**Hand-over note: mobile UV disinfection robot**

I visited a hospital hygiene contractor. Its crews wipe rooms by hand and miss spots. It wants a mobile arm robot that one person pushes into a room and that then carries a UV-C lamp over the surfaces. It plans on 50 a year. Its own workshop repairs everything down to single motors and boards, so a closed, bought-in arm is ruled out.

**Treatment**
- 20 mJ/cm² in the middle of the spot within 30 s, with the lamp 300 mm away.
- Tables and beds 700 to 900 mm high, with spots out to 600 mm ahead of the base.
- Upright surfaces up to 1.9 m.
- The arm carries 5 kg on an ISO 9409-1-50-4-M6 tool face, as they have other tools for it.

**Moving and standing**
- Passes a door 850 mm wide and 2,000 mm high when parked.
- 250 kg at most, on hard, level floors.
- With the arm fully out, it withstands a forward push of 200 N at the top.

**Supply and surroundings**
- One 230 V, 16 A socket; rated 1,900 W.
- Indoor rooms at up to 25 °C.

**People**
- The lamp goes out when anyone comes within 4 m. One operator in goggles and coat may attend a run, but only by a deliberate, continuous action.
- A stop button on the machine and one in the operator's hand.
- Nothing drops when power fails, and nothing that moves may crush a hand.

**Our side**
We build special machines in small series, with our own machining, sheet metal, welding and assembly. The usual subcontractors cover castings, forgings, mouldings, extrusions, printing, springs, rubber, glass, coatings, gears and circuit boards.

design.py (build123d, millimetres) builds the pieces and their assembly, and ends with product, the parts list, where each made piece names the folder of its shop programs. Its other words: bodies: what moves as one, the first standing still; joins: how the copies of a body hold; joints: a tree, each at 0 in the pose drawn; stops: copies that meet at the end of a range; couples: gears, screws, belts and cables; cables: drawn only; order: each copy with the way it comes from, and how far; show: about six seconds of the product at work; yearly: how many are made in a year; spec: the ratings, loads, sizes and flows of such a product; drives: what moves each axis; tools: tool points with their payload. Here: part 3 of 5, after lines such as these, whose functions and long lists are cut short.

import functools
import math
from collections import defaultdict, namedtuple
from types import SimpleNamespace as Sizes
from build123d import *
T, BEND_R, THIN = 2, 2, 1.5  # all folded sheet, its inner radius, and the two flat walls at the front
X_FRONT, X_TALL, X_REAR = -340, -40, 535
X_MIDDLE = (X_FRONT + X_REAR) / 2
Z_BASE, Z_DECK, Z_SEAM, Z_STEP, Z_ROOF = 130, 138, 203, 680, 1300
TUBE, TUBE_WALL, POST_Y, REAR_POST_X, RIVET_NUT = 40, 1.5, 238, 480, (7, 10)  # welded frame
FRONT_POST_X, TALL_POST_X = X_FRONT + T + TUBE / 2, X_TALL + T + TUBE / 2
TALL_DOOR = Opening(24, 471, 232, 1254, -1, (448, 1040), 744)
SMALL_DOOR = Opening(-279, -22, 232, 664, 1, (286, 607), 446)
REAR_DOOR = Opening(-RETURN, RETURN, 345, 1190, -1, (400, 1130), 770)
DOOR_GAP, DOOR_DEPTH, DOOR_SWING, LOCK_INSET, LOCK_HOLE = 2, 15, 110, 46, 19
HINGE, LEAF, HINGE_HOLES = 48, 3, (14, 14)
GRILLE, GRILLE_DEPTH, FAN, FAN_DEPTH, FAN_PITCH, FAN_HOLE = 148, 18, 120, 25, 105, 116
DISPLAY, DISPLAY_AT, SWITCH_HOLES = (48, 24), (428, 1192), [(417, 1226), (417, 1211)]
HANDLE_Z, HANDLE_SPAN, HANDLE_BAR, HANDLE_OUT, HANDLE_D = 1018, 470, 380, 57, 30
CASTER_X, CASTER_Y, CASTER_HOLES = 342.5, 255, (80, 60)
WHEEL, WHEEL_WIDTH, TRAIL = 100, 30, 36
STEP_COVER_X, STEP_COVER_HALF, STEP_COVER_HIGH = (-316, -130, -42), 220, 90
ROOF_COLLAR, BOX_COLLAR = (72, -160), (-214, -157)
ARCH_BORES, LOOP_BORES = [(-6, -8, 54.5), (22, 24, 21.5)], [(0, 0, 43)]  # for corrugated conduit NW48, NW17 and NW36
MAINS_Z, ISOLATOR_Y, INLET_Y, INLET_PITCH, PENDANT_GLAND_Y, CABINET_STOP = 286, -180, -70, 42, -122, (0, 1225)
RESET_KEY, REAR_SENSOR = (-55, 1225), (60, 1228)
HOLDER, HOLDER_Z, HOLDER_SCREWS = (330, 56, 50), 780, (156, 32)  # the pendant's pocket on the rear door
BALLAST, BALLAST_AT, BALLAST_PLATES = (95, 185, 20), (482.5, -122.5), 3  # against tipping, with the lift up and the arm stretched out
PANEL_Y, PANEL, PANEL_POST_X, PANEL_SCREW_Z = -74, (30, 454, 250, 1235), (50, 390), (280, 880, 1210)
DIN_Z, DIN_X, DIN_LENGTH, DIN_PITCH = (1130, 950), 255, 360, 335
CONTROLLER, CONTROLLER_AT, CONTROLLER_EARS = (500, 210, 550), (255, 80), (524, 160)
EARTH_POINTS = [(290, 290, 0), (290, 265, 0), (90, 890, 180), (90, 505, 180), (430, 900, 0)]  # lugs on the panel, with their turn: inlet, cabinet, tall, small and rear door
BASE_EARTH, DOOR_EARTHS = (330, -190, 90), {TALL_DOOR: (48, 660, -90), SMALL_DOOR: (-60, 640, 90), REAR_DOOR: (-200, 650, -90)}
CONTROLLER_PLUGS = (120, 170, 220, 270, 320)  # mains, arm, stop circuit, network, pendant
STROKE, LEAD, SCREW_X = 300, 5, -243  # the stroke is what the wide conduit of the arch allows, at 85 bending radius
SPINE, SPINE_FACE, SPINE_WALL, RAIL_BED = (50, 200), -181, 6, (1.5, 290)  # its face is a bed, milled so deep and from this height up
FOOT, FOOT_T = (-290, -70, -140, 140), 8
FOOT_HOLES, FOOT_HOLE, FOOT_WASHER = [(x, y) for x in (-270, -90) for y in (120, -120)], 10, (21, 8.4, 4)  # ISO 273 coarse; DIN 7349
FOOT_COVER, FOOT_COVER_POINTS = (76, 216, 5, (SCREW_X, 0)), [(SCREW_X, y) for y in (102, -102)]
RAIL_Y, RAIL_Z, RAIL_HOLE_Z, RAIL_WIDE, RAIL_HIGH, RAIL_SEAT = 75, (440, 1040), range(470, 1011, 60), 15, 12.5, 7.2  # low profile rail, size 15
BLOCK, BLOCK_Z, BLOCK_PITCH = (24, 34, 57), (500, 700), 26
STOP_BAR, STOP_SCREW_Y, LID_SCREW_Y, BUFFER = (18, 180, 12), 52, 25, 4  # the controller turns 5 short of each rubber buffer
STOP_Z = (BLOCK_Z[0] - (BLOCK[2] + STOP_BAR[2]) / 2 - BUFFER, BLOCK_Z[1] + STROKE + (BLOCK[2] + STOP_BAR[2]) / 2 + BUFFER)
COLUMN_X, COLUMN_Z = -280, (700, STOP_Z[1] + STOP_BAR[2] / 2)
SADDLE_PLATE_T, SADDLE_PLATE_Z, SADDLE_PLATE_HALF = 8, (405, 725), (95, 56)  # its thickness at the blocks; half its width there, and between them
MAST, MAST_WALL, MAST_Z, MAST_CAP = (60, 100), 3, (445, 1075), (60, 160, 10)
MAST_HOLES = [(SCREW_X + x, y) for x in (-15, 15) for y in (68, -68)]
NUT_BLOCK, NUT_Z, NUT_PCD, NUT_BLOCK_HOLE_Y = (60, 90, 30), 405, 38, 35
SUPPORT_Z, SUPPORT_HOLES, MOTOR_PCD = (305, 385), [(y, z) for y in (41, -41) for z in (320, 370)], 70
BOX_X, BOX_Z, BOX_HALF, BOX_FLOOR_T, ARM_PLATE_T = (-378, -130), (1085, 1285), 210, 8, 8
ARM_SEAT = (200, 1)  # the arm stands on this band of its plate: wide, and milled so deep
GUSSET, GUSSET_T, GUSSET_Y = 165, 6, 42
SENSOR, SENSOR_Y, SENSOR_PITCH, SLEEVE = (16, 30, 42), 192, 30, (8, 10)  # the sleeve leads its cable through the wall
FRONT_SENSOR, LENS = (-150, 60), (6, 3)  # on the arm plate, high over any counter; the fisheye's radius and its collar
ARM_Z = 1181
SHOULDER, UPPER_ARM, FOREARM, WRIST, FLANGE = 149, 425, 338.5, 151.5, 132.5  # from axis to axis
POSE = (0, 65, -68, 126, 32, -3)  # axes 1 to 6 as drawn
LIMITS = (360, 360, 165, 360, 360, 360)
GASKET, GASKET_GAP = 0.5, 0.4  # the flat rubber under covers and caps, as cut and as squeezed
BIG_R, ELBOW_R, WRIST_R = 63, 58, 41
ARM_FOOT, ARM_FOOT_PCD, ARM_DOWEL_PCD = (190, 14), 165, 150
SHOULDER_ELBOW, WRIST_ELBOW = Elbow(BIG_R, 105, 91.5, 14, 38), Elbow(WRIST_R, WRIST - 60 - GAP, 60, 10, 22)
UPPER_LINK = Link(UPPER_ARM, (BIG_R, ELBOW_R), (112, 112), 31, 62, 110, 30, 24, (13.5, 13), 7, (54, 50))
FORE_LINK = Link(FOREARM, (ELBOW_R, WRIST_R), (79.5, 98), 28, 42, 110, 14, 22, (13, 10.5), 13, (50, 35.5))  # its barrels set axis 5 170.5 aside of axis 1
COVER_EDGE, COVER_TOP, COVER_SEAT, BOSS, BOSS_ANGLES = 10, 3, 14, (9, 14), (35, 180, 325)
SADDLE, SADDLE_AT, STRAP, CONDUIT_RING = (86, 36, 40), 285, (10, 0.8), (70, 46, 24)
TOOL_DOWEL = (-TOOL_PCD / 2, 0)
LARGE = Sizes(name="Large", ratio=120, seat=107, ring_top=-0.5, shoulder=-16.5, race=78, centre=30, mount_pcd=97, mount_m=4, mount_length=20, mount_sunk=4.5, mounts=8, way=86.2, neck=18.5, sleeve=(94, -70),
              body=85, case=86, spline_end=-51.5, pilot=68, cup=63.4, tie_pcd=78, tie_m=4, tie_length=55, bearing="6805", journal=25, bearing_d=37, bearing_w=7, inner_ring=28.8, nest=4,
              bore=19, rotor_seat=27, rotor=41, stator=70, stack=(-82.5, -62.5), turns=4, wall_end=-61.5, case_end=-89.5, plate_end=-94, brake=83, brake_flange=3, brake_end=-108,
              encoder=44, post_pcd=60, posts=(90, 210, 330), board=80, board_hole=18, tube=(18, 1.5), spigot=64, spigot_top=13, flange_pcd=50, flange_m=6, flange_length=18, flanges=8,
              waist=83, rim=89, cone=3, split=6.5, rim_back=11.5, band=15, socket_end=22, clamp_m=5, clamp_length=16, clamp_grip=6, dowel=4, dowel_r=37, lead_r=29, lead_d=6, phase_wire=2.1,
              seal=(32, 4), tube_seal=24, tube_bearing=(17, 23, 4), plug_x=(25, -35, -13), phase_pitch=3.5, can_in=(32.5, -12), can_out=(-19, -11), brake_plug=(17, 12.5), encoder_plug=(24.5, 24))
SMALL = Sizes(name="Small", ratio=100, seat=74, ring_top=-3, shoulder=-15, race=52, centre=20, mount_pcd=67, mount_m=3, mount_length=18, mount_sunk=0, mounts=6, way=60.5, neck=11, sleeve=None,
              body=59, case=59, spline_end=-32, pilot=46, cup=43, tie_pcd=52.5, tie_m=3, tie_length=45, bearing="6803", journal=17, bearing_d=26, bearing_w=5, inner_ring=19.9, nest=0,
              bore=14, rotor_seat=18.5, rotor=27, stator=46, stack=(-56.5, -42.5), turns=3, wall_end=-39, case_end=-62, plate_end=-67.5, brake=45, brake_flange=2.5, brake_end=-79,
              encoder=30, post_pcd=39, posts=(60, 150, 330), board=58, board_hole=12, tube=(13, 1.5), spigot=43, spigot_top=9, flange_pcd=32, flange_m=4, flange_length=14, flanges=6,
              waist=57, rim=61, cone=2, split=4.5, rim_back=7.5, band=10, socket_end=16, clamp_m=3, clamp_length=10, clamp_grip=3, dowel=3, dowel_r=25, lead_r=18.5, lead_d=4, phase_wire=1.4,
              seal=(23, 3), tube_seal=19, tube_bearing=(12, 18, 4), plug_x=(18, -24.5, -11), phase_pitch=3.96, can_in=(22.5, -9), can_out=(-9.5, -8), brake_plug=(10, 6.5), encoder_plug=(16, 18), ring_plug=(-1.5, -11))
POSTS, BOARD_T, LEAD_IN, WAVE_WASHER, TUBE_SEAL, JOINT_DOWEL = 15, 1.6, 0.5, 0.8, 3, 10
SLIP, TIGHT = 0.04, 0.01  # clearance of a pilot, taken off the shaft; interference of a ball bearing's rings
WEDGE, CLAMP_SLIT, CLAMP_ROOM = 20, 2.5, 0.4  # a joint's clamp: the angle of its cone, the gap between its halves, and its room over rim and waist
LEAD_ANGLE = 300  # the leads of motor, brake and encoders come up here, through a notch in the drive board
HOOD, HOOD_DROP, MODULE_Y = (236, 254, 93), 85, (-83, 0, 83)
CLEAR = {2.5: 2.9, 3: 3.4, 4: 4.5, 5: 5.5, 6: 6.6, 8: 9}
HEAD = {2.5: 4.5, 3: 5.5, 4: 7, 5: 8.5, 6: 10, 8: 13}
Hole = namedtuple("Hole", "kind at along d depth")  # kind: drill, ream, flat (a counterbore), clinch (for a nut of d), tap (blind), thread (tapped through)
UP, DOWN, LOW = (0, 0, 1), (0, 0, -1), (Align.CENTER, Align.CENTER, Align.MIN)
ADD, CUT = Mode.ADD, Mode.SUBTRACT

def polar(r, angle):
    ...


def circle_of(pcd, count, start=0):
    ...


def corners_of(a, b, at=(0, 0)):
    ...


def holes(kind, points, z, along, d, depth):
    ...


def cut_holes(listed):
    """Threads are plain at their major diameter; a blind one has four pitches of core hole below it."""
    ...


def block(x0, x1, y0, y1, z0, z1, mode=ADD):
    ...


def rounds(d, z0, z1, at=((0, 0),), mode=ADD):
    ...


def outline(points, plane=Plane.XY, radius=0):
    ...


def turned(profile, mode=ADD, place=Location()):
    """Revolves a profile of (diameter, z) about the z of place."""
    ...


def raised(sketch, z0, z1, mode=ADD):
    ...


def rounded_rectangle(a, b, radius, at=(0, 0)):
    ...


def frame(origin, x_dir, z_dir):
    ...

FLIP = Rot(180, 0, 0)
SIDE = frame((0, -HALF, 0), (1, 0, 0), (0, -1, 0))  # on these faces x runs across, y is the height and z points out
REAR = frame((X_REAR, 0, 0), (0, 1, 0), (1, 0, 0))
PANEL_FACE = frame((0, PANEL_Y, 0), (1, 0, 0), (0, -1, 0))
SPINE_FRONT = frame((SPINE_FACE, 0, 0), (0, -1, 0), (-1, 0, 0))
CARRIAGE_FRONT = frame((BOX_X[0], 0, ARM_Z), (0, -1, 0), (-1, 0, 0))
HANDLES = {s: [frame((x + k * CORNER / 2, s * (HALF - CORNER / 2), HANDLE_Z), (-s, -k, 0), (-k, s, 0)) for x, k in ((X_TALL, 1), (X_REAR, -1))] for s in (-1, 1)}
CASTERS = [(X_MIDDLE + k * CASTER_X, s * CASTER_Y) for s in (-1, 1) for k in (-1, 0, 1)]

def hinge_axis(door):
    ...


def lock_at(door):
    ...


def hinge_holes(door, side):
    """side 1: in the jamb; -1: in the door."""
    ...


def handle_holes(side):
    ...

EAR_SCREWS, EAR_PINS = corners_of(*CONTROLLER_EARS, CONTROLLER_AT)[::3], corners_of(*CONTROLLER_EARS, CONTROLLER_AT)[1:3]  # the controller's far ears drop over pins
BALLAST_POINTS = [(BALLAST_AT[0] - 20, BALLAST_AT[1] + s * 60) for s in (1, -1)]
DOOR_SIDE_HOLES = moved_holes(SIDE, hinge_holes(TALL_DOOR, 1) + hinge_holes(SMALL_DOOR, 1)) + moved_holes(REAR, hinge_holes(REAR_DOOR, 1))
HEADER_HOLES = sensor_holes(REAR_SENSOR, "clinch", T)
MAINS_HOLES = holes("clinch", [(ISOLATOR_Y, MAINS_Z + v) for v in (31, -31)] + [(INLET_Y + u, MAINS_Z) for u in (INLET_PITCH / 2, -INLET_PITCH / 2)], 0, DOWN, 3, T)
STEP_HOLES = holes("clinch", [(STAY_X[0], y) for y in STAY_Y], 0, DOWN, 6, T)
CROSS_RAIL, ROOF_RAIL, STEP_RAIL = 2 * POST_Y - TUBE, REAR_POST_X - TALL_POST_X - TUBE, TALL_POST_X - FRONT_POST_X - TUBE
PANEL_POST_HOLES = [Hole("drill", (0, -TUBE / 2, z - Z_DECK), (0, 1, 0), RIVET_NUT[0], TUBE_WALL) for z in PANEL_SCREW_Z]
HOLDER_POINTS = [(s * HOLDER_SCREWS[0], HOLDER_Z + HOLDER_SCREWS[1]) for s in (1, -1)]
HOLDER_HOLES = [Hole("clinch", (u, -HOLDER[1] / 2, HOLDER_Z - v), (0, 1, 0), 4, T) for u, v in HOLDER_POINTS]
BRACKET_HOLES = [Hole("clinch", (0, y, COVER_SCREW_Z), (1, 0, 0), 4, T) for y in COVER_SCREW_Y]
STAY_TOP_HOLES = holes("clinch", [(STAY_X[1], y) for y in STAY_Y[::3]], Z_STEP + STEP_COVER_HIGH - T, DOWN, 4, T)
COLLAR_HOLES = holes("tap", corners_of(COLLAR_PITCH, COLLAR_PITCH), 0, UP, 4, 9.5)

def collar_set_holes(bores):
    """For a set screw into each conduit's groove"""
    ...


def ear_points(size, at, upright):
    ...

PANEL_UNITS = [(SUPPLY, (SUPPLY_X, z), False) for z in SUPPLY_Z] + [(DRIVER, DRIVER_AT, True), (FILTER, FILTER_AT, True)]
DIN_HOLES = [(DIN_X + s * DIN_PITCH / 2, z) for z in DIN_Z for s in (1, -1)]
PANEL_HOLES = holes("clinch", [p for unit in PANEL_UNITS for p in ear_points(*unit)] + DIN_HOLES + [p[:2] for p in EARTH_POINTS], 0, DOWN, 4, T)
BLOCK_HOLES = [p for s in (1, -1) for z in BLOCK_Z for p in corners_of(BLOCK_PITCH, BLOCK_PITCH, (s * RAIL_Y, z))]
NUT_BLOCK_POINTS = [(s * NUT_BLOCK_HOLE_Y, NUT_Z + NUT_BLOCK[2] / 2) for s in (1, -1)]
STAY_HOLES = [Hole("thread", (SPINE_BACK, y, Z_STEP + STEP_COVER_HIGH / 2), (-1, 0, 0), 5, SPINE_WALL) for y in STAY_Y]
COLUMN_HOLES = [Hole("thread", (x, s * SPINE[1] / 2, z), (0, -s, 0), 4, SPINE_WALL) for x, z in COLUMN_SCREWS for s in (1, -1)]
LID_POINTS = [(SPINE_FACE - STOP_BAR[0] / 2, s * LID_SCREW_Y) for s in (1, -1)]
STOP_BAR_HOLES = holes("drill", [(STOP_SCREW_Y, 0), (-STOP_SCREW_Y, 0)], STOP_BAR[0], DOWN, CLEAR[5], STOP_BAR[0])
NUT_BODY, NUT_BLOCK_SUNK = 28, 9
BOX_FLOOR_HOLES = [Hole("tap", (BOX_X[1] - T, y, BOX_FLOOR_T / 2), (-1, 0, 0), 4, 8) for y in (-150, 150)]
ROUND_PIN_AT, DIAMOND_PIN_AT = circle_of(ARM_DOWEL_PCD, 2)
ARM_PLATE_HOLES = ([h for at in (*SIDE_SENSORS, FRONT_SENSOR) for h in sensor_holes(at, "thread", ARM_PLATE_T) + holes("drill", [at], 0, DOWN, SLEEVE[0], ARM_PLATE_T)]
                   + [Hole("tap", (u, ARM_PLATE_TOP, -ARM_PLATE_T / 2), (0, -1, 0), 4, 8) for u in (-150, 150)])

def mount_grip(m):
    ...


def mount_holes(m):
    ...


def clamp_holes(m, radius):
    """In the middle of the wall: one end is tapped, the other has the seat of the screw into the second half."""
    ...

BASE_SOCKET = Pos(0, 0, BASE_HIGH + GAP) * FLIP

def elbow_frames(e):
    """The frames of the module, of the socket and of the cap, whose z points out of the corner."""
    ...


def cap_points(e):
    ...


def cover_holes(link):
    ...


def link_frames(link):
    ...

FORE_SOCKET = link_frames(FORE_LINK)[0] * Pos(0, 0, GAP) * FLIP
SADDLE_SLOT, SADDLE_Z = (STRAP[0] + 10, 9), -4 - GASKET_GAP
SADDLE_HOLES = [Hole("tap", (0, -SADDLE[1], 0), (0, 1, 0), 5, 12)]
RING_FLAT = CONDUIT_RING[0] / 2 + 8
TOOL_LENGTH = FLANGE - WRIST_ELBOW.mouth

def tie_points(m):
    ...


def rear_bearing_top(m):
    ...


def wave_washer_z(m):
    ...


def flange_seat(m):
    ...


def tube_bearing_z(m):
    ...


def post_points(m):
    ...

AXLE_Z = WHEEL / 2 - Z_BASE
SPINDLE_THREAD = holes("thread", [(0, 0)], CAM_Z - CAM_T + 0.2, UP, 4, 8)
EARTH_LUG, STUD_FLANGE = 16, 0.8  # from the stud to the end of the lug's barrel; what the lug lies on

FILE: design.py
def make_presence_sensor(sideways):
    """A camera. Its fisheye stands out of its face, or along x out of its edge and so past the carriage's side."""
    points = [(0, s * SENSOR_PITCH / 2) for s in (1, -1)]
    with BuildPart() as part:
        raised(rounded_rectangle(*SENSOR[1:], 2), 0, SENSOR[0])
        with Locations(Pos(SENSOR[1] / 2, 0, SENSOR[0] / 2) * Rot(0, 90, 0) if sideways else Pos(0, 0, SENSOR[0])):
            Cylinder(LENS[0] + 0.5, LENS[1], align=LOW)
            with Locations((0, 0, LENS[1])):
                Sphere(LENS[0])
        rounds(SLEEVE[0] - 0.2, -SLEEVE[1], 0)
        rounds(CLEAR[3], 0, SENSOR[0], points, CUT)
        rounds(6, 5, SENSOR[0], points, CUT)
    return part.part


def make_eared_unit(size, upright):
    """A boxed unit that two screws hold on the electrical panel; its terminals are on its face."""
    with BuildPart() as part:
        raised(rounded_rectangle(*size[:2], 2), 0, size[2] - 10)
        raised(rounded_rectangle(size[0] - 10, size[1] - 10, 2), size[2] - 10, size[2])
        raised(rounded_rectangle(*((20, size[1] + 26) if upright else (size[0] + 26, 20)), 2), 0, 2)
        rounds(CLEAR[4], 0, 2, ear_points(size, (0, 0), upright), CUT)
    return part.part


def make_din_rail():  # EN 60715, 35 x 7.5
    half = [(0, 0), (13.5, 0), (13.5, 6.5), (17.5, 6.5), (17.5, 7.5), (12.5, 7.5), (12.5, 1), (0, 1)]
    with BuildPart() as part:
        extrude(outline(half[1:-1] + [(-y, z) for y, z in half[-2:0:-1]], Plane.YZ), DIN_LENGTH / 2, both=True)
        rounds(CLEAR[4], 0, 1, [(s * DIN_PITCH / 2, 0) for s in (1, -1)], CUT)
    return part.part


def make_din_unit(wide, high, deep):
    """Its foot hooks over both lips of the rail."""
    with BuildPart() as part:
        block(-wide / 2, wide / 2, -high / 2, high / 2, 4, 0.7 * deep)
        block(-wide / 2, wide / 2, -22, 22, 0.7 * deep, deep)
        block(-wide / 2, wide / 2, -16, 16, 4, 7.5, CUT)
        block(-wide / 2, wide / 2, -17.5, 17.5, 6.5, 7.5, CUT)
    return part.part


def make_controller():
    a, b, high = CONTROLLER
    with BuildPart() as part:
        raised(rounded_rectangle(a, b, 10), 0, high)
        raised(rounded_rectangle(CONTROLLER_EARS[0] + 18, CONTROLLER_EARS[1] + 30, 5), 0, 4)
        rounds(CLEAR[6], 0, 4, corners_of(*CONTROLLER_EARS), CUT)
        rounds(26, high, high + 25, [(x - CONTROLLER_AT[0], 0) for x in CONTROLLER_PLUGS])
    return part.part


def rail_section(play=0):
    w = RAIL_WIDE / 2 + play
    side = [(w, 0), (w, 4.5 + play), (w - 2, 6.5 + play), (w - 2, 8 - play), (w, 10 - play), (w, RAIL_HIGH + play)]
    return side + [(-x, z) for x, z in side[::-1]]


def make_lift_rail():
    with BuildPart() as part:
        extrude(outline(rail_section(), Plane.XZ.offset(-RAIL_Z[0])), RAIL_Z[1] - RAIL_Z[0], dir=(0, 1, 0))
        rounds(CLEAR[4], 0, RAIL_HIGH, [(0, z) for z in RAIL_HOLE_Z], CUT)
        rounds(7.5, RAIL_SEAT, RAIL_HIGH, [(0, z) for z in RAIL_HOLE_Z], CUT)
    return part.part


BLOCK_THREADS = holes("thread", corners_of(BLOCK_PITCH, BLOCK_PITCH), BLOCK[0], DOWN, 4, 6)


def make_lift_block():
    with BuildPart() as part:
        block(-BLOCK[1] / 2, BLOCK[1] / 2, -BLOCK[2] / 2, BLOCK[2] / 2, 4, BLOCK[0])
        extrude(outline(rail_section(0.05), Plane.XZ), BLOCK[2] / 2, both=True, mode=CUT)
        cut_holes(BLOCK_THREADS)
    return part.part


SUPPORT_THREADS = holes("thread", circle_of(MOTOR_PCD, 4, 45), SUPPORT_Z[0], UP, 5, 12)
COUPLING_Z = (SUPPORT_Z[0] + 13, SUPPORT_Z[0] + 45)


def make_ball_screw():
    """With its lock nut; the thread isn't drawn."""
    top, nut = SUPPORT_Z[1], SUPPORT_Z[1] - 25.1
    with BuildPart() as part:
        turned([(0, nut - 24), (10, nut - 24), (10, nut - 8), (22, nut - 8), (22, nut), (12, nut), (12, top + 0.05), (16, top + 0.05), (16, NUT_Z + STROKE + 55), (0, NUT_Z + STROKE + 55)])
    return part.part


def make_ball_nut():  # DIN 69051-5, 16 x 5
    with BuildPart() as part:
        turned([(16.1, NUT_Z - 10), (48, NUT_Z - 10), (48, NUT_Z), (NUT_BODY, NUT_Z), (NUT_BODY, NUT_Z + 32), (16.1, NUT_Z + 32)])
        rounds(CLEAR[5], NUT_Z - 10, NUT_Z, circle_of(NUT_PCD, 4, 45), CUT)
    return part.part


def make_screw_support():
    """Fixed bearings above, the motor's pilot below."""
    back = SPINE_FACE - SCREW_X
    with BuildPart() as part:
        block(-32, back, -32, 32, *SUPPORT_Z)
        block(back - 12, back, -50, 50, *SUPPORT_Z)
        rounds(50, SUPPORT_Z[0], SUPPORT_Z[1] - 25, mode=CUT)
        rounds(12.05, *SUPPORT_Z, mode=CUT)
        cut_holes(SUPPORT_THREADS + [Hole("drill", (back - 12, y, z), (1, 0, 0), CLEAR[5], 12) for y, z in SUPPORT_HOLES] + [Hole("drill", (-32, 0, sum(COUPLING_Z) / 2), (1, 0, 0), 30, 10)])
    return part.part


def make_coupling():
    z0, z1 = COUPLING_Z
    with BuildPart() as part:
        turned([(14, z0), (30, z0), (30, z1), (10, z1), (10, z0 + 16), (14, z0 + 16)])
    return part.part


def make_lift_motor():  # 60 mm frame, 50 pilot
    top = SUPPORT_Z[0]
    with BuildPart() as part:
        raised(rounded_rectangle(60, 60, 4), top - 8, top)
        raised(outline(circle_of(62, 8, 22.5)), top - 145, top - 8)
        rounds(50 - SLIP, top, top + 3)
        rounds(14.1, top - 100, top + 3, mode=CUT)
        rounds(30.2, top - 80.1, top - 19.9, mode=CUT)
        rounds(CLEAR[5], top - 8, top, circle_of(MOTOR_PCD, 4, 45), CUT)
    return part.part


def make_lift_motor_shaft():
    top = SUPPORT_Z[0]
    with BuildPart() as part:
        rounds(14, top - 99, top + 28)
        rounds(30, top - 80, top - 20)
    return part.part


def make_plate(a, b, t):
    with BuildPart() as part:
        Box(a, b, t, align=LOW)
    return part.part


# ---------------------------------------------------------------- where each copy goes, in the order of assembly
# Every screw of the casters, the lift, the arm and the head is set with medium threadlocker.
PLACES, BODIES, JOINS, JOINTS, COUPLES, DRIVES, STOPS, ORDER = defaultdict(list), defaultdict(list), [], [], [], [], [], []
SCREWS = {}  # name: (d, length, kind)
HERE = Location()


def spot(place, *at):
    return [round(v, 3) for v in (place * Pos(*at)).position]


def way(place, *along):
    return [round(v, 6) for v in (place * Pos(*along)).position - place.position]


def copy(piece, body, place, *joins):
    """Adds a copy to a body, with its joins, each (other copy, how), and gives its name."""
    PLACES[piece].append(place)
    name = f"{piece}-{len(PLACES[piece])}"
    BODIES[body].append(name)
    JOINS.extend([name, other, how] for other, how in joins)
    return name


def put(steps, names, toward=None, travel=0, **more):
    steps.append({"put": [names] if isinstance(names, str) else names, **({"from": list(toward), "travel": travel} if toward else {}), **more})


def fit(steps, piece, body, place, toward, travel, *joins):
    name = copy(piece, body, place, *joins)
    put(steps, name, toward, travel)
    return name


def group(steps, name, inner, toward=None, travel=0, **more):
    steps.append({"group": name, "steps": inner})
    put(steps, "@" + name, toward, travel, **more)


def way_out(place, first, leave):
    """The first move, along the z of place, and then on to each (axis, coordinate) of the product's frame, or by each vector."""
    path, here = [way(place, 0, 0, first)], Vector(spot(place, 0, 0, first))
    for stop in leave:
        path.append(list(stop) if len(stop) == 3 else [round(stop[1] - v, 3) * (axis == stop[0]) for axis, v in zip("xyz", here)])
        here += Vector(path[-1])
    return [move for move in path if any(move)]


def screw(steps, body, d, length, place, points, z=0, kind="Cap", leave=(), **more):
    """Screws with their heads on the height z of place. leave: their way out, if it isn't straight."""
    piece = f"{kind} screw M{d}x{length}"
    SCREWS[piece] = (d, length, kind)
    names = [copy(piece, body, place * Pos(x, y, z)) for x, y in points]
    for name, (x, y) in zip(names, points) if leave else ():
        put(steps, name, path=way_out(place * Pos(x, y, z), length + 1, leave))
    if not leave:
        put(steps, names, way(place, *UP), length + 1, **more)


def screw_into(steps, body, length, place, listed, grip, d=None, kind="Cap", leave=()):
    """A screw for each of the holes, through so much material in front of it."""
    for along in dict.fromkeys(h.along for h in listed):
        axis = Location(Plane((0, 0, 0), z_dir=-Vector(along)))
        spots = [(axis.inverse() * Pos(*h.at)).position for h in listed if h.along == along]
        screw(steps, body, d or listed[0].d, length, place * axis, [(p.X, p.Y) for p in spots], spots[0].Z + grip, kind, leave)


def clinched(steps, piece, body, place, listed, *joins, leave=()):
    """Begins a group with a sheet piece, and presses a nut into the far side of each of these holes."""
    sheet, alike = fit(steps, piece, body, place, None, 0, *joins), defaultdict(list)
    for h in listed:
        alike[h.along].append(copy(f"Clinch nut M{h.d}", body, place * Location(Plane(h.at, z_dir=h.along)) * Pos(0, 0, h.depth), (sheet, "press")))
    for along, names in alike.items():
        put(steps, names, path=[way(place, *3 * Vector(along)), *leave])
    return sheet


def turned_to(u, v, turn):
    return Pos(u, v, 0) * Rot(0, 0, turn)


def earth(steps, body, stud, leave=()):
    """Lug and nut on a stud, which was masked for the powder coat."""
    for piece, z in (("Earth lug", STUD_FLANGE), ("Nut M4", STUD_FLANGE + 1.5)):
        put(steps, copy(piece, body, stud * Pos(0, 0, z)), path=way_out(stud, 10, leave))


def fit_collar(steps, piece, body, at, bores, grip):
    """Its set screws are drawn up to the conduits; they are turned on into a groove"""
    aside = []
    fit(aside, piece, body, at, None, 0)
    for h in collar_set_holes(bores):
        length = 20 if h.depth > 20 else 10
        screw_into(aside, body, length, at, [h], length - h.depth + 0.25, kind="Set")
    group(steps, f"{piece.lower()} {len(PLACES[piece])}", aside, way(at, *UP), 20)
    screw_into(steps, body, grip + 8, at, COLLAR_HOLES, grip, leave=[("z", 1100), ("x", 200), ("y", -400)] * (body == "cabinet"))


def hinge(name, on, moves, place, **more):
    JOINTS.append({"name": name, "type": "hinge", "on": on, "moves": moves, "at": spot(place, 0, 0, 0), "axis": way(place, *UP), **more})


PX, NX, PY, NY = (1, 0, 0), (-1, 0, 0), (0, 1, 0), (0, -1, 0)
ALONG_X, ALONG_Y = Rot(0, 90, 0), Rot(-90, 0, 0)
FRONT = frame((X_FRONT, 0, 0), NY, NX)
BASE_STUD = Pos(0, 0, Z_DECK) * turned_to(*BASE_EARTH)
BRACKET_AT = Pos(STEP_COVER_X[0] + T, 0, Z_STEP)

def build_cabinet():
    """MIG-welded, ground flush at the seams of the skin, and powder coated as one."""
    base = fit(ORDER, "Base plate", "cabinet", Pos(0, 0, Z_BASE), None, 0)
    fit(ORDER, "Earth stud", "cabinet", BASE_STUD, UP, 10, (base, "weld"))
    plinths = [fit(ORDER, "Plinth", "cabinet", Pos(X_MIDDLE, 0, Z_BASE) * Rot(0, 0, turn) * Pos(-X_MIDDLE, 0, 0), toward, 320, (base, "weld")) for turn, toward in ((0, NY), (180, PY))]
    posts = {(x, s): fit(ORDER, piece, "cabinet", Pos(x, s * POST_Y, Z_DECK), UP, 80, (base, "weld"))
             for piece, x in (("Short post", FRONT_POST_X), ("Tall post", TALL_POST_X), ("Tall post", REAR_POST_X)) for s in (-1, 1)}
    rails = {}
    for x, top in ((FRONT_POST_X, Z_STEP), (TALL_POST_X, Z_STEP), (TALL_POST_X, Z_ROOF), (REAR_POST_X, Z_ROOF)):
        rails[x, top] = fit(ORDER, "Cross rail", "cabinet", Pos(x, -CROSS_RAIL / 2, top - T - TUBE / 2) * ALONG_Y, UP, 60, (posts[x, -1], "weld"), (posts[x, 1], "weld"))
    for piece, x0, x1, top in (("Step rail", FRONT_POST_X, TALL_POST_X, Z_STEP), ("Roof rail", TALL_POST_X, REAR_POST_X, Z_ROOF)):
        for s in (-1, 1):
            rails[s, top] = fit(ORDER, piece, "cabinet", Pos(x0 + TUBE / 2, s * POST_Y, top - T - TUBE / 2) * ALONG_X, UP, 60, (posts[x0, s], "weld"), (posts[x1, s], "weld"))
    uprights = [fit(ORDER, "Panel post", "cabinet", Pos(x, PANEL_Y + T + TUBE / 2, Z_DECK), UP, 80, (base, "weld")) for x in PANEL_POST_X]
    for tube, place in zip(uprights, PLACES["Panel post"]):
        put(ORDER, [copy("Rivet nut", "cabinet", place * Location(Plane(h.at, z_dir=h.along)), (tube, "press")) for h in PANEL_POST_HOLES], NY, 15)
    aside = []
    step = clinched(aside, "Step", "cabinet", Pos(0, 0, Z_STEP), STEP_HOLES, *[(rails[k, Z_STEP], "weld") for k in (FRONT_POST_X, -1, 1)])
    bracket = []
    clinched(bracket, "Cover bracket", "cabinet", BRACKET_AT, BRACKET_HOLES, (step, "weld"))
    group(aside, "cover bracket", bracket, UP, 20)
    group(ORDER, "step", aside, path=[[0, 0, 10], [-360, 0, 0]])
    sides = []
    for s, piece in ((-1, "Door side"), (1, "Far side")):
        aside = []
        side = clinched(aside, piece, "cabinet", HERE, handle_holes(s) + DOOR_SIDE_HOLES * (s < 0), (plinths[s > 0], "weld"), (posts[FRONT_POST_X, s], "weld"), (posts[TALL_POST_X, s], "weld"), (step, "weld"))
        for door, face in ((TALL_DOOR, SIDE), (SMALL_DOOR, SIDE)) if s < 0 else ((REAR_DOOR, REAR),):
            at = face * Pos(door.u1 if door.hinge_side < 0 else door.u0, door.lock, 0) * Rot(0, 0, 180 * (door.hinge_side > 0))
            door_stops[door] = fit(aside, "Door stop", "cabinet", at, way(at, *DOWN), 30, (side, "weld"))
        group(ORDER, piece.lower(), aside, (0, s, 0), 90)
        sides.append(side)
    seams = [(side, "weld") for side in sides]
    fit(ORDER, "Front wall", "cabinet", FRONT, NX, 20, *seams)
    put(ORDER, copy("Tall wall", "cabinet", Pos(X_TALL - X_FRONT, 0, 0) * FRONT, *seams, (step, "weld")), path=[[-20, 0, 0], [0, 0, 640]])
    for piece, listed in (("Mains wall", MAINS_HOLES), ("Rear header", HEADER_HOLES)):
        aside = []
        clinched(aside, piece, "cabinet", REAR, listed, *seams)
        group(ORDER, piece.lower(), aside, PX, 20)
    fit(ORDER, "Roof", "cabinet", Pos(0, 0, Z_ROOF), UP, 20, *seams, *[(u, "weld") for u in uprights])
    put(ORDER, [copy("Dowel 6x20", "cabinet", Pos(*p, Z_BASE), (base, "press")) for p in EAR_PINS], DOWN, 25)
    for k, ((x, y), swivel) in enumerate(zip(CASTERS, (0, None, -105, 0, None, -105)), 1):
        at = Pos(x, y, Z_BASE)
        turn = at * Rot(0, 0, swivel or 0)
        axle = turn * Pos(0 if swivel is None else TRAIL, 0, AXLE_Z) * ALONG_Y
        if swivel is None:
            unit = [copy("Fixed caster fork", "cabinet", at), copy("Fixed caster wheel", f"wheel {k}", axle)]
        else:
            unit = [copy("Caster plate", "cabinet", at), copy("Caster fork", f"fork {k}", turn), copy("Caster wheel", f"wheel {k}", axle)]
            hinge(f"swivel {k}", "cabinet", f"fork {k}", at * Pos(0, 0, -17))
        hinge(f"wheel {k}", "cabinet" if swivel is None else f"fork {k}", f"wheel {k}", axle)
        put(ORDER, unit, DOWN, 20)
        screw(ORDER, "cabinet", 8, 12, at * FLIP, corners_of(*CASTER_HOLES), 3)


def build_lift():
    steps, mast, drive = [], [], []
    foot = fit(steps, "Lift foot", "cabinet", Pos(0, 0, Z_DECK), None, 0)
    fit(steps, "Spine", "cabinet", HERE, UP, 20, (foot, "weld"))
    fit(steps, "Foot cover", "cabinet", Pos(0, 0, Z_DECK + FOOT_T), UP, 10)
    screw(steps, "cabinet", 4, 8, HERE, FOOT_COVER_POINTS, Z_DECK + FOOT_T + T, "Button")
    blocks = []
    for s in (1, -1):
        rail = SPINE_FRONT * Pos(s * RAIL_Y, 0, 0)
        unit = [copy("Lift rail", "cabinet", rail), *[copy("Lift block", "carriage", rail * Pos(0, z, 0)) for z in BLOCK_Z]]
        put(steps, unit, NX, 30)
        blocks, covered = unit[1:], [z for z in RAIL_HOLE_Z if any(abs(z - v) < BLOCK[2] / 2 + HEAD[4] for v in BLOCK_Z)]
        screw(steps, "cabinet", 4, 12, rail, [(0, z) for z in RAIL_HOLE_Z if z not in covered], RAIL_SEAT)
        screw(steps, "cabinet", 4, 12, rail, [(0, z) for z in covered], RAIL_SEAT, aside={name: [0, 0, 100] for name in blocks})
    for z, end, stopped, inward in zip(STOP_Z, (0, STROKE), blocks, (1, -1)):
        at, aside = SPINE_FRONT * Pos(0, z, 0), []
        bar = fit(aside, "Stop bar", "cabinet", at, None, 0)
        buffer = fit(aside, "Stop buffer", "cabinet", at * Pos(0, inward * (STOP_BAR[2] + BUFFER) / 2, 0), (0, 0, inward), 10, (bar, "glue"))
        group(steps, f"stop at {end}", aside, NX, 30)
        STOPS.append({"joint": "lift", "at": end, "between": [stopped, buffer]})
        screw_into(steps, "cabinet", 25, at, STOP_BAR_HOLES, 0, 5, kind="Button")
    slide = SPINE_FRONT * Pos(0, 0, BLOCK[0])
    axis = Pos(SCREW_X, 0, 0)
    spindle, nut = copy("Ball screw", "lift screw", axis), copy("Ball nut", "carriage", axis)
    support = copy("Screw support", "cabinet", axis)
    put(drive, [support, spindle, nut])
    fit(drive, "Nut block", "carriage", axis * Pos(0, 0, NUT_Z), UP, STROKE + 70)
    screw(drive, "carriage", 5, 20, axis * FLIP, circle_of(NUT_PCD, 4, 45), 10 - NUT_Z, aside={support: [0, 0, -STROKE]})  # with the nut run to the screw's far end
    coupling = fit(drive, "Coupling", "lift screw", axis, DOWN, 50, (spindle, "clamp"))
    motor = [copy("Lift motor", "cabinet", axis), copy("Lift motor shaft", "lift screw", axis, (coupling, "clamp"))]
    put(drive, motor, DOWN, 40)
    screw_into(drive, "cabinet", 16, axis, SUPPORT_THREADS, 8)
    plate = fit(mast, "Slide plate", "carriage", slide, None, 0)
    tube = fit(mast, "Mast", "carriage", axis * Pos(0, 0, MAST_Z[0]), NX, 20, (plate, "weld"))
    fit(mast, "Mast cap", "carriage", axis * Pos(0, 0, MAST_Z[1]), UP, 20, (tube, "weld"))
    group(steps, "screw drive", drive, NX, 120)
    screw(steps, "cabinet", 5, 20, SPINE_FRONT, SUPPORT_HOLES, 12)
    group(steps, "mast", mast, UP, 700)
    screw(steps, "carriage", 4, 12, slide, BLOCK_HOLES, SADDLE_PLATE_T)
    screw(steps, "carriage", 8, 60, slide, NUT_BLOCK_POINTS, SADDLE_PLATE_T + NUT_BLOCK[0] - NUT_BLOCK_SUNK)
    fit(steps, "Column cover", "cabinet", HERE, NX, 160)
    screw_into(steps, "cabinet", 6, HERE, COLUMN_HOLES, T, kind="Button")
    aside = []
    lid = fit(aside, "Column lid", "cabinet", Pos(0, 0, COLUMN_Z[1]), None, 0)
    fit(aside, "Safety bumper", "cabinet", Pos(0, 0, COLUMN_Z[1] + T), UP, 10, (lid, "glue"))
    group(steps, "column lid", aside, path=[[0, 0, 5], [160, 0, 0]])
    screw(steps, "cabinet", 4, 10, HERE, LID_POINTS, COLUMN_Z[1] + T, "Button")
    aside = []
    clinched(aside, "Spine stay", "cabinet", HERE, STAY_TOP_HOLES, leave=[(40, 0, 0)])
    group(steps, "spine stay", aside, PX, 20)
    screw_into(steps, "cabinet", 8, HERE, STAY_HOLES, T)
    group(ORDER, "lift", steps, UP, 600)
    put(ORDER, [copy("Foot washer", "cabinet", Pos(*p, Z_DECK + FOOT_T)) for p in FOOT_HOLES], UP, 20)
    screw(ORDER, "cabinet", 8, 20, HERE, FOOT_HOLES, Z_DECK + FOOT_T + FOOT_WASHER[2])
    screw_into(ORDER, "cabinet", 10, Pos(0, 0, Z_STEP), STEP_HOLES, T)
    JOINTS.append({"name": "lift", "type": "slide", "on": "cabinet", "moves": "carriage", "at": [SPINE_FACE - 10, RAIL_Y, sum(BLOCK_Z) / 2], "axis": UP, "range": [0, STROKE]})
    hinge("lift screw", "cabinet", "lift screw", axis * Pos(0, 0, SUPPORT_Z[1] - 12))
    COUPLES.append({"follows": "lift screw", "drive": "lift", "ratio": -360 / LEAD, "between": [spindle, nut], "unit": True})
    DRIVES.append({"joint": "lift", "by": motor, "rated": 1400, "peak": 4000, "speed": 100, "brake": True})  # 1.27 N m on a 5 mm lead, at 90%
    at = Pos(0, 0, Z_STEP + STEP_COVER_HIGH)
    fit(ORDER, "Rear step cover", "cabinet", at, UP, 620)
    screw_into(ORDER, "cabinet", 8, HERE, STAY_TOP_HOLES, T, kind="Button")
    fit(ORDER, "Front step cover", "cabinet", at, NX, 220)
    screw_into(ORDER, "cabinet", 8, BRACKET_AT, BRACKET_HOLES, T, kind="Button")


DIN_UNITS = {"Breaker": (0, 120, (36, 85, 72)), "Contactor": (0, 175, (45, 78, 86)), "Safety relay": (0, 225, (23, 100, 115)), "Lamp relay": (0, 251, (23, 100, 115)),
             "Sequence controller": (0, 330, (130, 90, 72)), "Mains terminals": (1, 150, (75, 55, 48)), "Bumper relay": (1, 250, (23, 90, 90)),
             "Control terminals": (1, 340, (110, 55, 48))}  # rail, place along it, size


def fit_sensor(steps, piece, body, at):
    fit(steps, piece, body, at, way(at, *UP), 20)
    screw(steps, body, 3, 10, at, [(0, s * SENSOR_PITCH / 2) for s in (1, -1)], 5)


def build_electrics():
    steps = []
    fit_collar(ORDER, "Arch collar", "cabinet", Pos(*ROOF_COLLAR, Z_ROOF), ARCH_BORES, T)
    earth(ORDER, "cabinet", BASE_STUD, [("z", 400), ("y", -400)])
    for k in range(BALLAST_PLATES):
        put(ORDER, copy("Ballast", "cabinet", Pos(0, 0, Z_DECK + k * BALLAST[2])), path=[[0, 0, 250], [150, 0, 0]])
    screw(ORDER, "cabinet", 8, 70, HERE, BALLAST_POINTS, Z_DECK + BALLAST_PLATES * BALLAST[2], leave=[("z", 450), ("x", 600)])
    clinched(steps, "Electrical panel", "cabinet", PANEL_FACE, PANEL_HOLES)
    for z in DIN_Z:
        rail = fit(steps, "DIN rail", "cabinet", PANEL_FACE * Pos(DIN_X, z, 0), NY, 20)
        for piece, (row, u, _) in sorted(DIN_UNITS.items(), key=lambda unit: unit[1][1]):
            if DIN_Z[row] == z:
                fit(steps, piece, "cabinet", PANEL_FACE * Pos(u, z, 0), PX, 520 - u, (rail, "clamp"))
    screw(steps, "cabinet", 4, 6, PANEL_FACE, DIN_HOLES, 1)
    put(steps, [copy("Earth lug", "cabinet", PANEL_FACE * turned_to(*p)) for p in EARTH_POINTS], NY, 20)
    screw(steps, "cabinet", 4, 6, PANEL_FACE, [p[:2] for p in EARTH_POINTS], 1.5)
    for piece, unit in zip(("LED supply",) * 3 + ("Logic supply", "Lift driver", "Mains filter"), PANEL_UNITS):
        fit(steps, piece, "cabinet", PANEL_FACE * Pos(*unit[1], 0), NY, 20)
        screw(steps, "cabinet", 4, 6, PANEL_FACE, ear_points(*unit), 2)
    group(ORDER, "electrics", steps, NY, 260)
    screw(ORDER, "cabinet", 5, 8, PANEL_FACE, [(u, v) for u in PANEL_POST_X for v in PANEL_SCREW_Z])
    put(ORDER, copy("Arm controller", "cabinet", Pos(*CONTROLLER_AT, Z_DECK)), path=[[0, 0, 220], [600, 0, 0]])
    screw(ORDER, "cabinet", 6, 10, HERE, EAR_SCREWS, Z_DECK + 4, leave=[("z", 400), ("x", 600)])
    for piece, u in (("Isolator", ISOLATOR_Y), ("Mains inlet", INLET_Y)):
        fit(ORDER, piece, "cabinet", REAR * Pos(u, MAINS_Z, 0), PX, 60)
    screw_into(ORDER, "cabinet", 8, REAR, MAINS_HOLES, 3, kind="Button")
    gland = REAR * Pos(PENDANT_GLAND_Y, MAINS_Z, 0)
    fit(ORDER, "Cable gland", "cabinet", gland, PX, 20)
    put(ORDER, copy("Gland nut", "cabinet", gland * Pos(0, 0, -T - 5)), path=[[-15, 0, 0], [0, 0, 120], [100, 0, 0]])
    for piece, at in (("Stop button", CABINET_STOP), ("Reset key", RESET_KEY)):
        fit(ORDER, piece, "cabinet", REAR * Pos(*at, 0), PX, 40)
        put(ORDER, copy("Button nut", "cabinet", REAR * Pos(*at, -T - 5)), path=[[-35, 0, 0], [0, 0, -120], [100, 0, 0]])
    fit_sensor(ORDER, "Presence sensor", "cabinet", REAR * Pos(*REAR_SENSOR, 0))


def door_stud(door, face):
    u, v, turn = DOOR_EARTHS[door]
    return face * Pos(u, v, -T) * FLIP * Rot(0, 0, turn)


def build_door(name, piece, door, face, grilles=()):
    steps, out, inward = [], way(face, *UP), way(face, *DOWN)
    leaf, stud = clinched(steps, piece, name, face, hinge_holes(door, -1)), door_stud(door, face)
    fit(steps, "Earth stud", name, stud, inward, 20, (leaf, "weld"))
    earth(steps, name, stud)
    for at in grilles:
        fit(steps, "Grille", name, face * Pos(*at, 0), out, 20)
        fan = face * Pos(*at, -T) * FLIP
        fit(steps, "Door fan", name, fan, inward, 20)
        screw(steps, name, 4, 35, fan, corners_of(FAN_PITCH, FAN_PITCH), FAN_DEPTH)
    if door is TALL_DOOR:
        fit(steps, "Temperature display", name, face * Pos(*DISPLAY_AT, 0), out, 70, (leaf, "clamp"))
        fit(steps, "Thermostat", name, face * Pos(SWITCH_HOLES[0][0], SWITCH_HOLES[0][1] - 7.5, -T), inward, 20)
        screw(steps, name, 3, 8, face, SWITCH_HOLES, kind="Button")
    if door is REAR_DOOR:
        aside = []
        clinched(aside, "Pendant holder", name, face * Pos(0, HOLDER_Z, HOLDER[1] / 2) * Rot(90, 0, 0), HOLDER_HOLES, leave=[(0, 0, HOLDER[2])])
        group(steps, "pendant holder", aside, out, 20)
        screw(steps, name, 4, 6, face * FLIP, [(u, -v) for u, v in HOLDER_POINTS], T)
    turn = Rot(0, 0, 180 * (door.hinge_side > 0))
    lock = face * Pos(*lock_at(door), 0) * turn
    unit = [copy("Lock barrel", name, lock), copy("Lock spindle", name + " lock", lock)]
    put(steps, unit, out, 30)
    fit(steps, "Lock nut", name, lock * Pos(0, 0, -T - 4), inward, 25)
    fit(steps, "Lock cam", name + " lock", lock, inward, 10)
    screw_into(steps, name + " lock", 6, lock, SPINDLE_THREAD, 0.2, kind="Button")
    for v in door.hinges:
        at = face * Pos(hinge_axis(door), v, 0) * turn
        pair = [copy("Hinge jamb leaf", "cabinet", at), copy("Hinge door leaf", name, at)]
        put(steps, pair, out, 20)
    screw_into(steps, name, 8, face, hinge_holes(door, -1), LEAF, kind="Button")
    hooked = {"at": spot(lock, LOCK_INSET - DOOR_GAP, 0, -DOOR_DEPTH), "axis": way(lock, *PY), "angle": 4}  # the cam is hooked behind its stop first
    group(ORDER, name, steps, turn=hooked, path=[way(lock, -14, 0, 0), way(lock, 0, 0, 90)])
    screw_into(ORDER, "cabinet", 8, face, hinge_holes(door, 1), LEAF, kind="Button")
    hinge(name, "cabinet", name, at * Pos(0, 0, LEAF) * Rot(90, 0, 0), range=[0, DOOR_SWING], after={name + " lock": 90}, holds_by="hand")
    hinge(name + " lock", name, name + " lock", lock, range=[0, 90], holds_by=unit)
    STOPS.extend([{"joint": name, "at": 0, "between": [leaf, door_stops[door]]}, {"joint": name, "at": DOOR_SWING, "between": [leaf, pair[0]]}])


def build_handles():
    for at in HANDLES[-1] + HANDLES[1]:
        bar = copy("Handle bar", "cabinet", at * Pos(0, -HANDLE_BAR / 2 - 12, HANDLE_OUT) * ALONG_Y)
        put(ORDER, [bar, *(copy("Handle end", "cabinet", at * Rot(0, 0, turn) * Pos(0, HANDLE_SPAN / 2, 0)) for turn in (0, 180))], way(at, *UP), 20)
        screw(ORDER, "cabinet", 6, 30, at, [(0, HANDLE_SPAN / 2), (0, -HANDLE_SPAN / 2)], 24)


def build_carriage():
    steps = []
    deck = Pos(0, 0, BOX_Z[0])
    floor = fit(steps, "Carriage floor", "carriage", deck, None, 0)
    plate = fit(steps, "Arm plate", "carriage", CARRIAGE_FRONT, UP, 20, (floor, "weld"))
    for y in (GUSSET_Y, -GUSSET_Y):
        fit(steps, "Gusset", "carriage", frame((BOX_X[0] + ARM_PLATE_T, y, BOX_Z[0] + BOX_FLOOR_T), PX, NY), UP, 200, (floor, "weld"), (plate, "weld"))
    fit_collar(steps, "Loop collar", "carriage", deck * Pos(*BOX_COLLAR, 0) * FLIP, LOOP_BORES, BOX_FLOOR_T)
    for turn in (0, 180):
        fit_sensor(steps, "Side sensor", "carriage", CARRIAGE_FRONT * Rot(0, 0, turn) * Pos(SENSOR_Y, 0, 0))
    fit_sensor(steps, "Presence sensor", "carriage", CARRIAGE_FRONT * Pos(*FRONT_SENSOR, 0))
    put(steps, [copy("Dowel 6x20", "carriage", CARRIAGE_FRONT * Pos(*ROUND_PIN_AT, -ARM_PLATE_T), (plate, "press")),
                copy("Diamond pin", "carriage", CARRIAGE_FRONT * Pos(*DIAMOND_PIN_AT, -ARM_SEAT[1]), (plate, "press"))], NX, 20)
    group(ORDER, "carriage", steps, UP, 260)
    screw(ORDER, "carriage", 8, 20, deck, MAST_HOLES, BOX_FLOOR_T)


def close_carriage():
    hood, deck = [], Pos(0, 0, BOX_Z[0])
    fit(hood, "Carriage hood", "carriage", Pos(0, 0, BOX_Z[1]) * Rot(0, 0, 180), None, 0)
    fit_collar(hood, "Arch collar", "carriage", Pos(*BOX_COLLAR, BOX_Z[1]), ARCH_BORES, T)
    group(ORDER, "carriage hood", hood, UP, 220)
    screw_into(ORDER, "carriage", 8, deck, BOX_FLOOR_HOLES, T, kind="Button")
    screw_into(ORDER, "carriage", 8, CARRIAGE_FRONT, [h for h in ARM_PLATE_HOLES if h.kind == "tap"], T, kind="Button")


# The arm's frames as drawn. A joint has two on the same spot: the module's, in the link that houses it, and the output's, in the link that it drives.
BASE_AT = CARRIAGE_FRONT * Pos(0, 0, -ARM_SEAT[1])
SHOULDER_AT = frame((BOX_X[0] + ARM_SEAT[1] - SHOULDER, 0, ARM_Z), NY, PX) * Rot(0, 0, POSE[0])
OUTPUT_2 = SHOULDER_AT * elbow_frames(SHOULDER_ELBOW)[1]
UPPER_AT = OUTPUT_2 * Rot(0, 0, 180 + POSE[1]) * Pos(0, 0, -UPPER_LINK.heights[0])
MODULE_2, MODULE_3 = (UPPER_AT * place for place in link_frames(UPPER_LINK))
FORE_AT = MODULE_3 * Rot(0, 0, POSE[2]) * FORE_SOCKET.inverse()
MODULE_4 = FORE_AT * link_frames(FORE_LINK)[1]
WRIST_MODULE, WRIST_SOCKET = elbow_frames(WRIST_ELBOW)[:2]
WRIST_1_AT = MODULE_4 * Rot(0, 0, POSE[3]) * WRIST_SOCKET.inverse()
WRIST_2_AT = WRIST_1_AT * WRIST_MODULE * Rot(0, 0, POSE[4] - 90) * WRIST_SOCKET.inverse()
TOOL_AT = WRIST_2_AT * WRIST_MODULE * Rot(0, 0, 180 + POSE[5])
HEAD_AT = TOOL_AT * Pos(0, 0, TOOL_LENGTH + HOOD_DROP) * FLIP
Axis6 = namedtuple("Axis6", "name m housed driven module output")
AXES = [Axis6("base", LARGE, "shoulder link", "carriage", SHOULDER_AT * elbow_frames(SHOULDER_ELBOW)[0], BASE_AT * BASE_SOCKET),
        Axis6("shoulder", LARGE, "upper arm", "shoulder link", MODULE_2, OUTPUT_2),
        Axis6("elbow", LARGE, "upper arm", "forearm", MODULE_3 * Rot(0, 0, 180), FORE_AT * FORE_SOCKET),
        Axis6("wrist 1", SMALL, "forearm", "wrist link 1", MODULE_4 * Rot(0, 0, 180), WRIST_1_AT * WRIST_SOCKET),
        Axis6("wrist 2", SMALL, "wrist link 1", "wrist link 2", WRIST_1_AT * WRIST_MODULE, WRIST_2_AT * WRIST_SOCKET),
        Axis6("tool roll", SMALL, "wrist link 2", "head", WRIST_2_AT * WRIST_MODULE, TOOL_AT)]
TORQUES = {"Large": (130, 190), "Small": (28, 54)}
# At its rated torque a large joint loses 43 W: 38 in the hot winding, 2 in the brake, which is held open at half its voltage, and 3 on the board. In a room of 25 C the upper arm (0.5 K/W) then
# settles at 47 C and the shoulder link (0.75 K/W) at 57, the motor's housing 6 over these and the winding at 95 at most. While a spot gets its dose the brakes hold the arm and the motors rest;
# each board sums its current's square, and stops the run if that stays over the rating.
OUTPUT_FLANGES = {}


def build_module(link_steps, k):
    """Builds joint k's module on the bench and screws it into its link."""
    name, m, housed, driven, at, output = AXES[k]
    spin, front, rear, steps, rotor_steps, flange_steps = name + " rotor", way(at, *UP), way(at, *DOWN), [], [], []

    def part(piece, body, place, *joins):
        return copy(f"{m.name} {piece}", body, place, *joins)

    def bearing(z, join):
        return [part("bearing outer ring", housed, at * Pos(0, 0, z), join), part("bearing inner ring", spin, at * Pos(0, 0, z), (shaft, "press"))]

    housing, plate, shaft = part("motor housing", housed, at), part("end plate", housed, at), part("rotor shaft", spin, at)
    stator, rotor = part("stator", housed, at, (housing, "glue")), part("rotor", spin, at * Pos(0, 0, m.stack[0]), (shaft, "glue"))
    put(rotor_steps, shaft)
    put(rotor_steps, rotor, rear, 60)
    put(rotor_steps, bearing(m.wall_end, (housing, "press")), front, 30)
    put(rotor_steps, bearing(rear_bearing_top(m) - m.bearing_w, (plate, "glue")), rear, 35)
    put(steps, housing)
    put(steps, stator, rear, 35)
    group(steps, spin, rotor_steps, rear, 60)
    put(steps, part("wave washer", housed, at * Pos(0, 0, wave_washer_z(m))), rear, 30)
    put(steps, plate, rear, 35)
    put(steps, part("shaft seal", housed, at * Pos(0, 0, m.spline_end + 1.5 - m.seal[1]), (housing, "press")), front, 20)
    put(steps, part("lead bush", housed, at * Pos(*polar(m.lead_r, LEAD_ANGLE), m.plate_end), (plate, "press")), rear, 15)
    flexspline, generator = part("flexspline", driven, output), part("wave generator", spin, at, (shaft, "press"))
    put(steps, [part("circular spline", housed, at), part("output bearing outer ring", housed, at), part("output bearing inner ring", driven, output), flexspline, generator], front, 20)
    put(steps, part("tube seal", spin, at * Pos(0, 0, m.spline_end + 12 - TUBE_SEAL), (generator, "press")), front, 40)
    put(steps, [part("brake", housed, at), part("brake disc", spin, at, (shaft, "press"))], rear, 25)
    screw(steps, housed, m.tie_m, m.tie_length, at * FLIP, tie_points(m), m.brake_flange - m.plate_end)
    put(steps, part("motor encoder ring", spin, at * Pos(0, 0, m.brake_end - 4), (shaft, "press")), rear, 10)
    flange = OUTPUT_FLANGES[k] = part("output flange", driven, output)
    tube = part("output tube", driven, output, (flange, "press"))
    put(flange_steps, flange)
    put(flange_steps, tube, rear, 25)
    put(flange_steps, copy(f"Dowel {m.dowel}x{JOINT_DOWEL}", driven, output * Pos(m.dowel_r, 0, m.ring_top + 1), (flange, "press")), front, 10)
    group(steps, name + " output", flange_steps, front, 130)
    screw(steps, driven, m.flange_m, m.flange_length, output, circle_of(m.flange_pcd, m.flanges), flange_seat(m))
    reader, on_tube = part("encoder reader", housed, at), Pos(0, 0, tube_bearing_z(m))
    put(steps, reader, rear, 20)
    put(steps, [part("tube bearing outer ring", housed, at * on_tube, (reader, "glue")), part("tube bearing inner ring", driven, output * on_tube, (tube, "press"))], rear, 15)
    put(steps, part("output encoder ring", driven, output, (tube, "press")), rear, 10)
    board = at * Pos(0, 0, m.brake_end - POSTS) * FLIP
    put(steps, part("drive board", housed, board), rear, 10)
    screw(steps, housed, 2.5, 20, board, [(x, -y) for x, y in post_points(m)], BOARD_T)
    group(link_steps, name + " module", steps, front, 10 - m.brake_end + POSTS + 10)
    screw_into(link_steps, housed, m.mount_length, at, mount_holes(m), mount_grip(m))
    inward = k < 2  # the first two modules ride on the link that they turn
    hinge(name, *((driven, housed) if inward else (housed, driven)), at * Pos(0, 0, (m.ring_top + m.shoulder) / 2), range=[-LIMITS[k] - POSE[k], LIMITS[k] - POSE[k]])
    hinge(spin, housed, spin, at * Pos(0, 0, m.wall_end + m.bearing_w / 2))
    COUPLES.append({"follows": spin, "drive": name, "ratio": m.ratio if inward else -m.ratio, "between": [generator, flexspline], "unit": True})
    DRIVES.append({"joint": name, "by": [stator, rotor], "rated": TORQUES[m.name][0], "peak": TORQUES[m.name][1], "speed": 180, "brake": True})


def close_joint(steps, k, link, name, radius):
    """Two screws draw the clamp's halves together, over the greased rims of output flange and link; the band covers them. The faces are pressed together with 11 times a screw's pull.
    Two M5 at 4 kN give 43 kN, which lifts at 900 N m and slips at 240, before the dowel is asked; two M3 at 1.6 kN give 17 kN, 250 and 65 N m. The link's rim is only squeezed, with 60 MPa."""
    _, m, _, driven, _, output = AXES[k]
    places = [output * Rot(0, 0, turn) for turn in (0, 180)]
    halves = [fit(steps, name + " clamp", driven, at, way(at, *PY), radius + 10, (link, "clamp"), (OUTPUT_FLANGES[k], "clamp")) for at in places]
    for at in places:
        screw_into(steps, driven, m.clamp_length, at, clamp_holes(m, radius)[:1], CLAMP_SLIT + m.clamp_grip, leave=[way(at, 0, -radius, 0)])
    put(steps, copy(name + " band", driven, output, *((half, "glue") for half in halves)), in_place="wound")


def build_elbow(k, piece, e, at):
    steps = []
    link = fit(steps, piece, AXES[k].housed, at, None, 0)
    build_module(steps, k)
    return steps, link


def fit_cap(steps, piece, body, e, at):
    cap = at * elbow_frames(e)[2]
    fit(steps, piece + " gasket", body, cap, way(cap, *UP), 40)
    fit(steps, piece, body, cap, way(cap, *UP), 40)
    screw(steps, body, 3, 8, cap, cap_points(e), 3)


def fit_cover(steps, piece, body, link, at):
    fit(steps, piece + " gasket", body, at, way(at, *DOWN), 30)
    cover = fit(steps, piece, body, at * Pos(0, 0, -GASKET_GAP), way(at, *DOWN), 30)
    screw_into(steps, body, 20, at, cover_holes(link), COVER_SEAT + GASKET_GAP)
    return cover

def build_arm():
    """The arm is built on the bench, in an order that leaves every clamp's screws open to a straight driver, and is bolted on from inside the carriage."""
    arm, steps = [], []
    upper = fit(arm, "Upper arm", "upper arm", UPPER_AT, None, 0)
    inner, shoulder = build_elbow(0, "Shoulder link", SHOULDER_ELBOW, SHOULDER_AT)
    build_module(arm, 1)
    build_module(arm, 2)
    group(arm, "shoulder link", inner, way(OUTPUT_2, *UP), 40)
    close_joint(arm, 1, shoulder, "Shoulder", BIG_R)
    close_joint(arm, 0, fit(arm, "Arm base", "carriage", BASE_AT, PX, 40), "Shoulder", BIG_R)
    fit_cap(arm, "Shoulder cap", "shoulder link", SHOULDER_ELBOW, SHOULDER_AT)
    cover = fit_cover(arm, "Upper arm cover", "upper arm", UPPER_LINK, UPPER_AT)
    for x in (0, UPPER_ARM):
        fit(arm, "Trim ring", "upper arm", UPPER_AT * Pos(x, 0, -UPPER_LINK.cover - GASKET_GAP) * FLIP, way(UPPER_AT, *DOWN), 10, (cover, "glue"))
    before = fit(steps, "Forearm", "forearm", FORE_AT, None, 0)
    build_module(steps, 3)
    group(arm, "forearm", steps, way(MODULE_3, *UP), 40)
    close_joint(arm, 2, before, "Elbow", ELBOW_R)
    fit_cover(arm, "Forearm cover", "forearm", FORE_LINK, FORE_AT)
    for k, at in ((4, WRIST_1_AT), (5, WRIST_2_AT)):
        steps, link = build_elbow(k, "Wrist link", WRIST_ELBOW, at)
        if k == 5:
            build_tool_flange(steps)
        group(arm, AXES[k].housed, steps, way(AXES[k - 1].output, *UP), 30)
        close_joint(arm, k - 1, link, "Wrist", WRIST_R)
        fit_cap(arm, "Wrist cap", AXES[k].housed, WRIST_ELBOW, at)
    group(ORDER, "arm", arm, NX, 40)
    screw(ORDER, "carriage", 8, 20, BASE_AT * FLIP, circle_of(ARM_FOOT_PCD, 4, 45), ARM_PLATE_T - ARM_SEAT[1])
    steps, saddle_at = [], UPPER_AT * Pos(SADDLE_AT, -UPPER_LINK.half, SADDLE_Z)
    saddle = fit(steps, "Conduit saddle", "upper arm", saddle_at, None, 0)
    fit(steps, "Conduit ring", "upper arm", RING_AT, way(RING_AT, 0, -1, 0), 20)
    screw_into(steps, "upper arm", 20, saddle_at, SADDLE_HOLES, 10)
    group(ORDER, "conduit holder", steps, way(saddle_at, 0, -1, 0), 30)
    strap = UPPER_AT * Pos(SADDLE_AT, 0, 0)
    put(ORDER, copy("Clamp band", "upper arm", strap, (saddle, "clamp"), (upper, "clamp")), in_place="wound")
    fit(ORDER, "Clamp worm", "upper arm", strap, way(strap, *PY), 20)


def build_tool_flange(link_steps):
    steps, down = [], way(TOOL_AT, *UP)
    flange = fit(steps, "Tool flange", "head", TOOL_AT, None, 0)
    fit(steps, "Light ring", "head", TOOL_AT * Pos(0, 0, SMALL.band), way(TOOL_AT, *DOWN), 25, (flange, "glue"))
    fit(steps, "Dowel 6x12", "head", TOOL_AT * Pos(*TOOL_DOWEL, TOOL_LENGTH - 6), down, 15, (flange, "press"))
    group(link_steps, "tool flange", steps, down, 30)
    close_joint(link_steps, 5, flange, "Wrist", WRIST_R)


RING_AT = UPPER_AT * Pos(SADDLE_AT, -UPPER_LINK.half - SADDLE[1] - RING_FLAT, SADDLE_Z) * Rot(0, 90, 0)
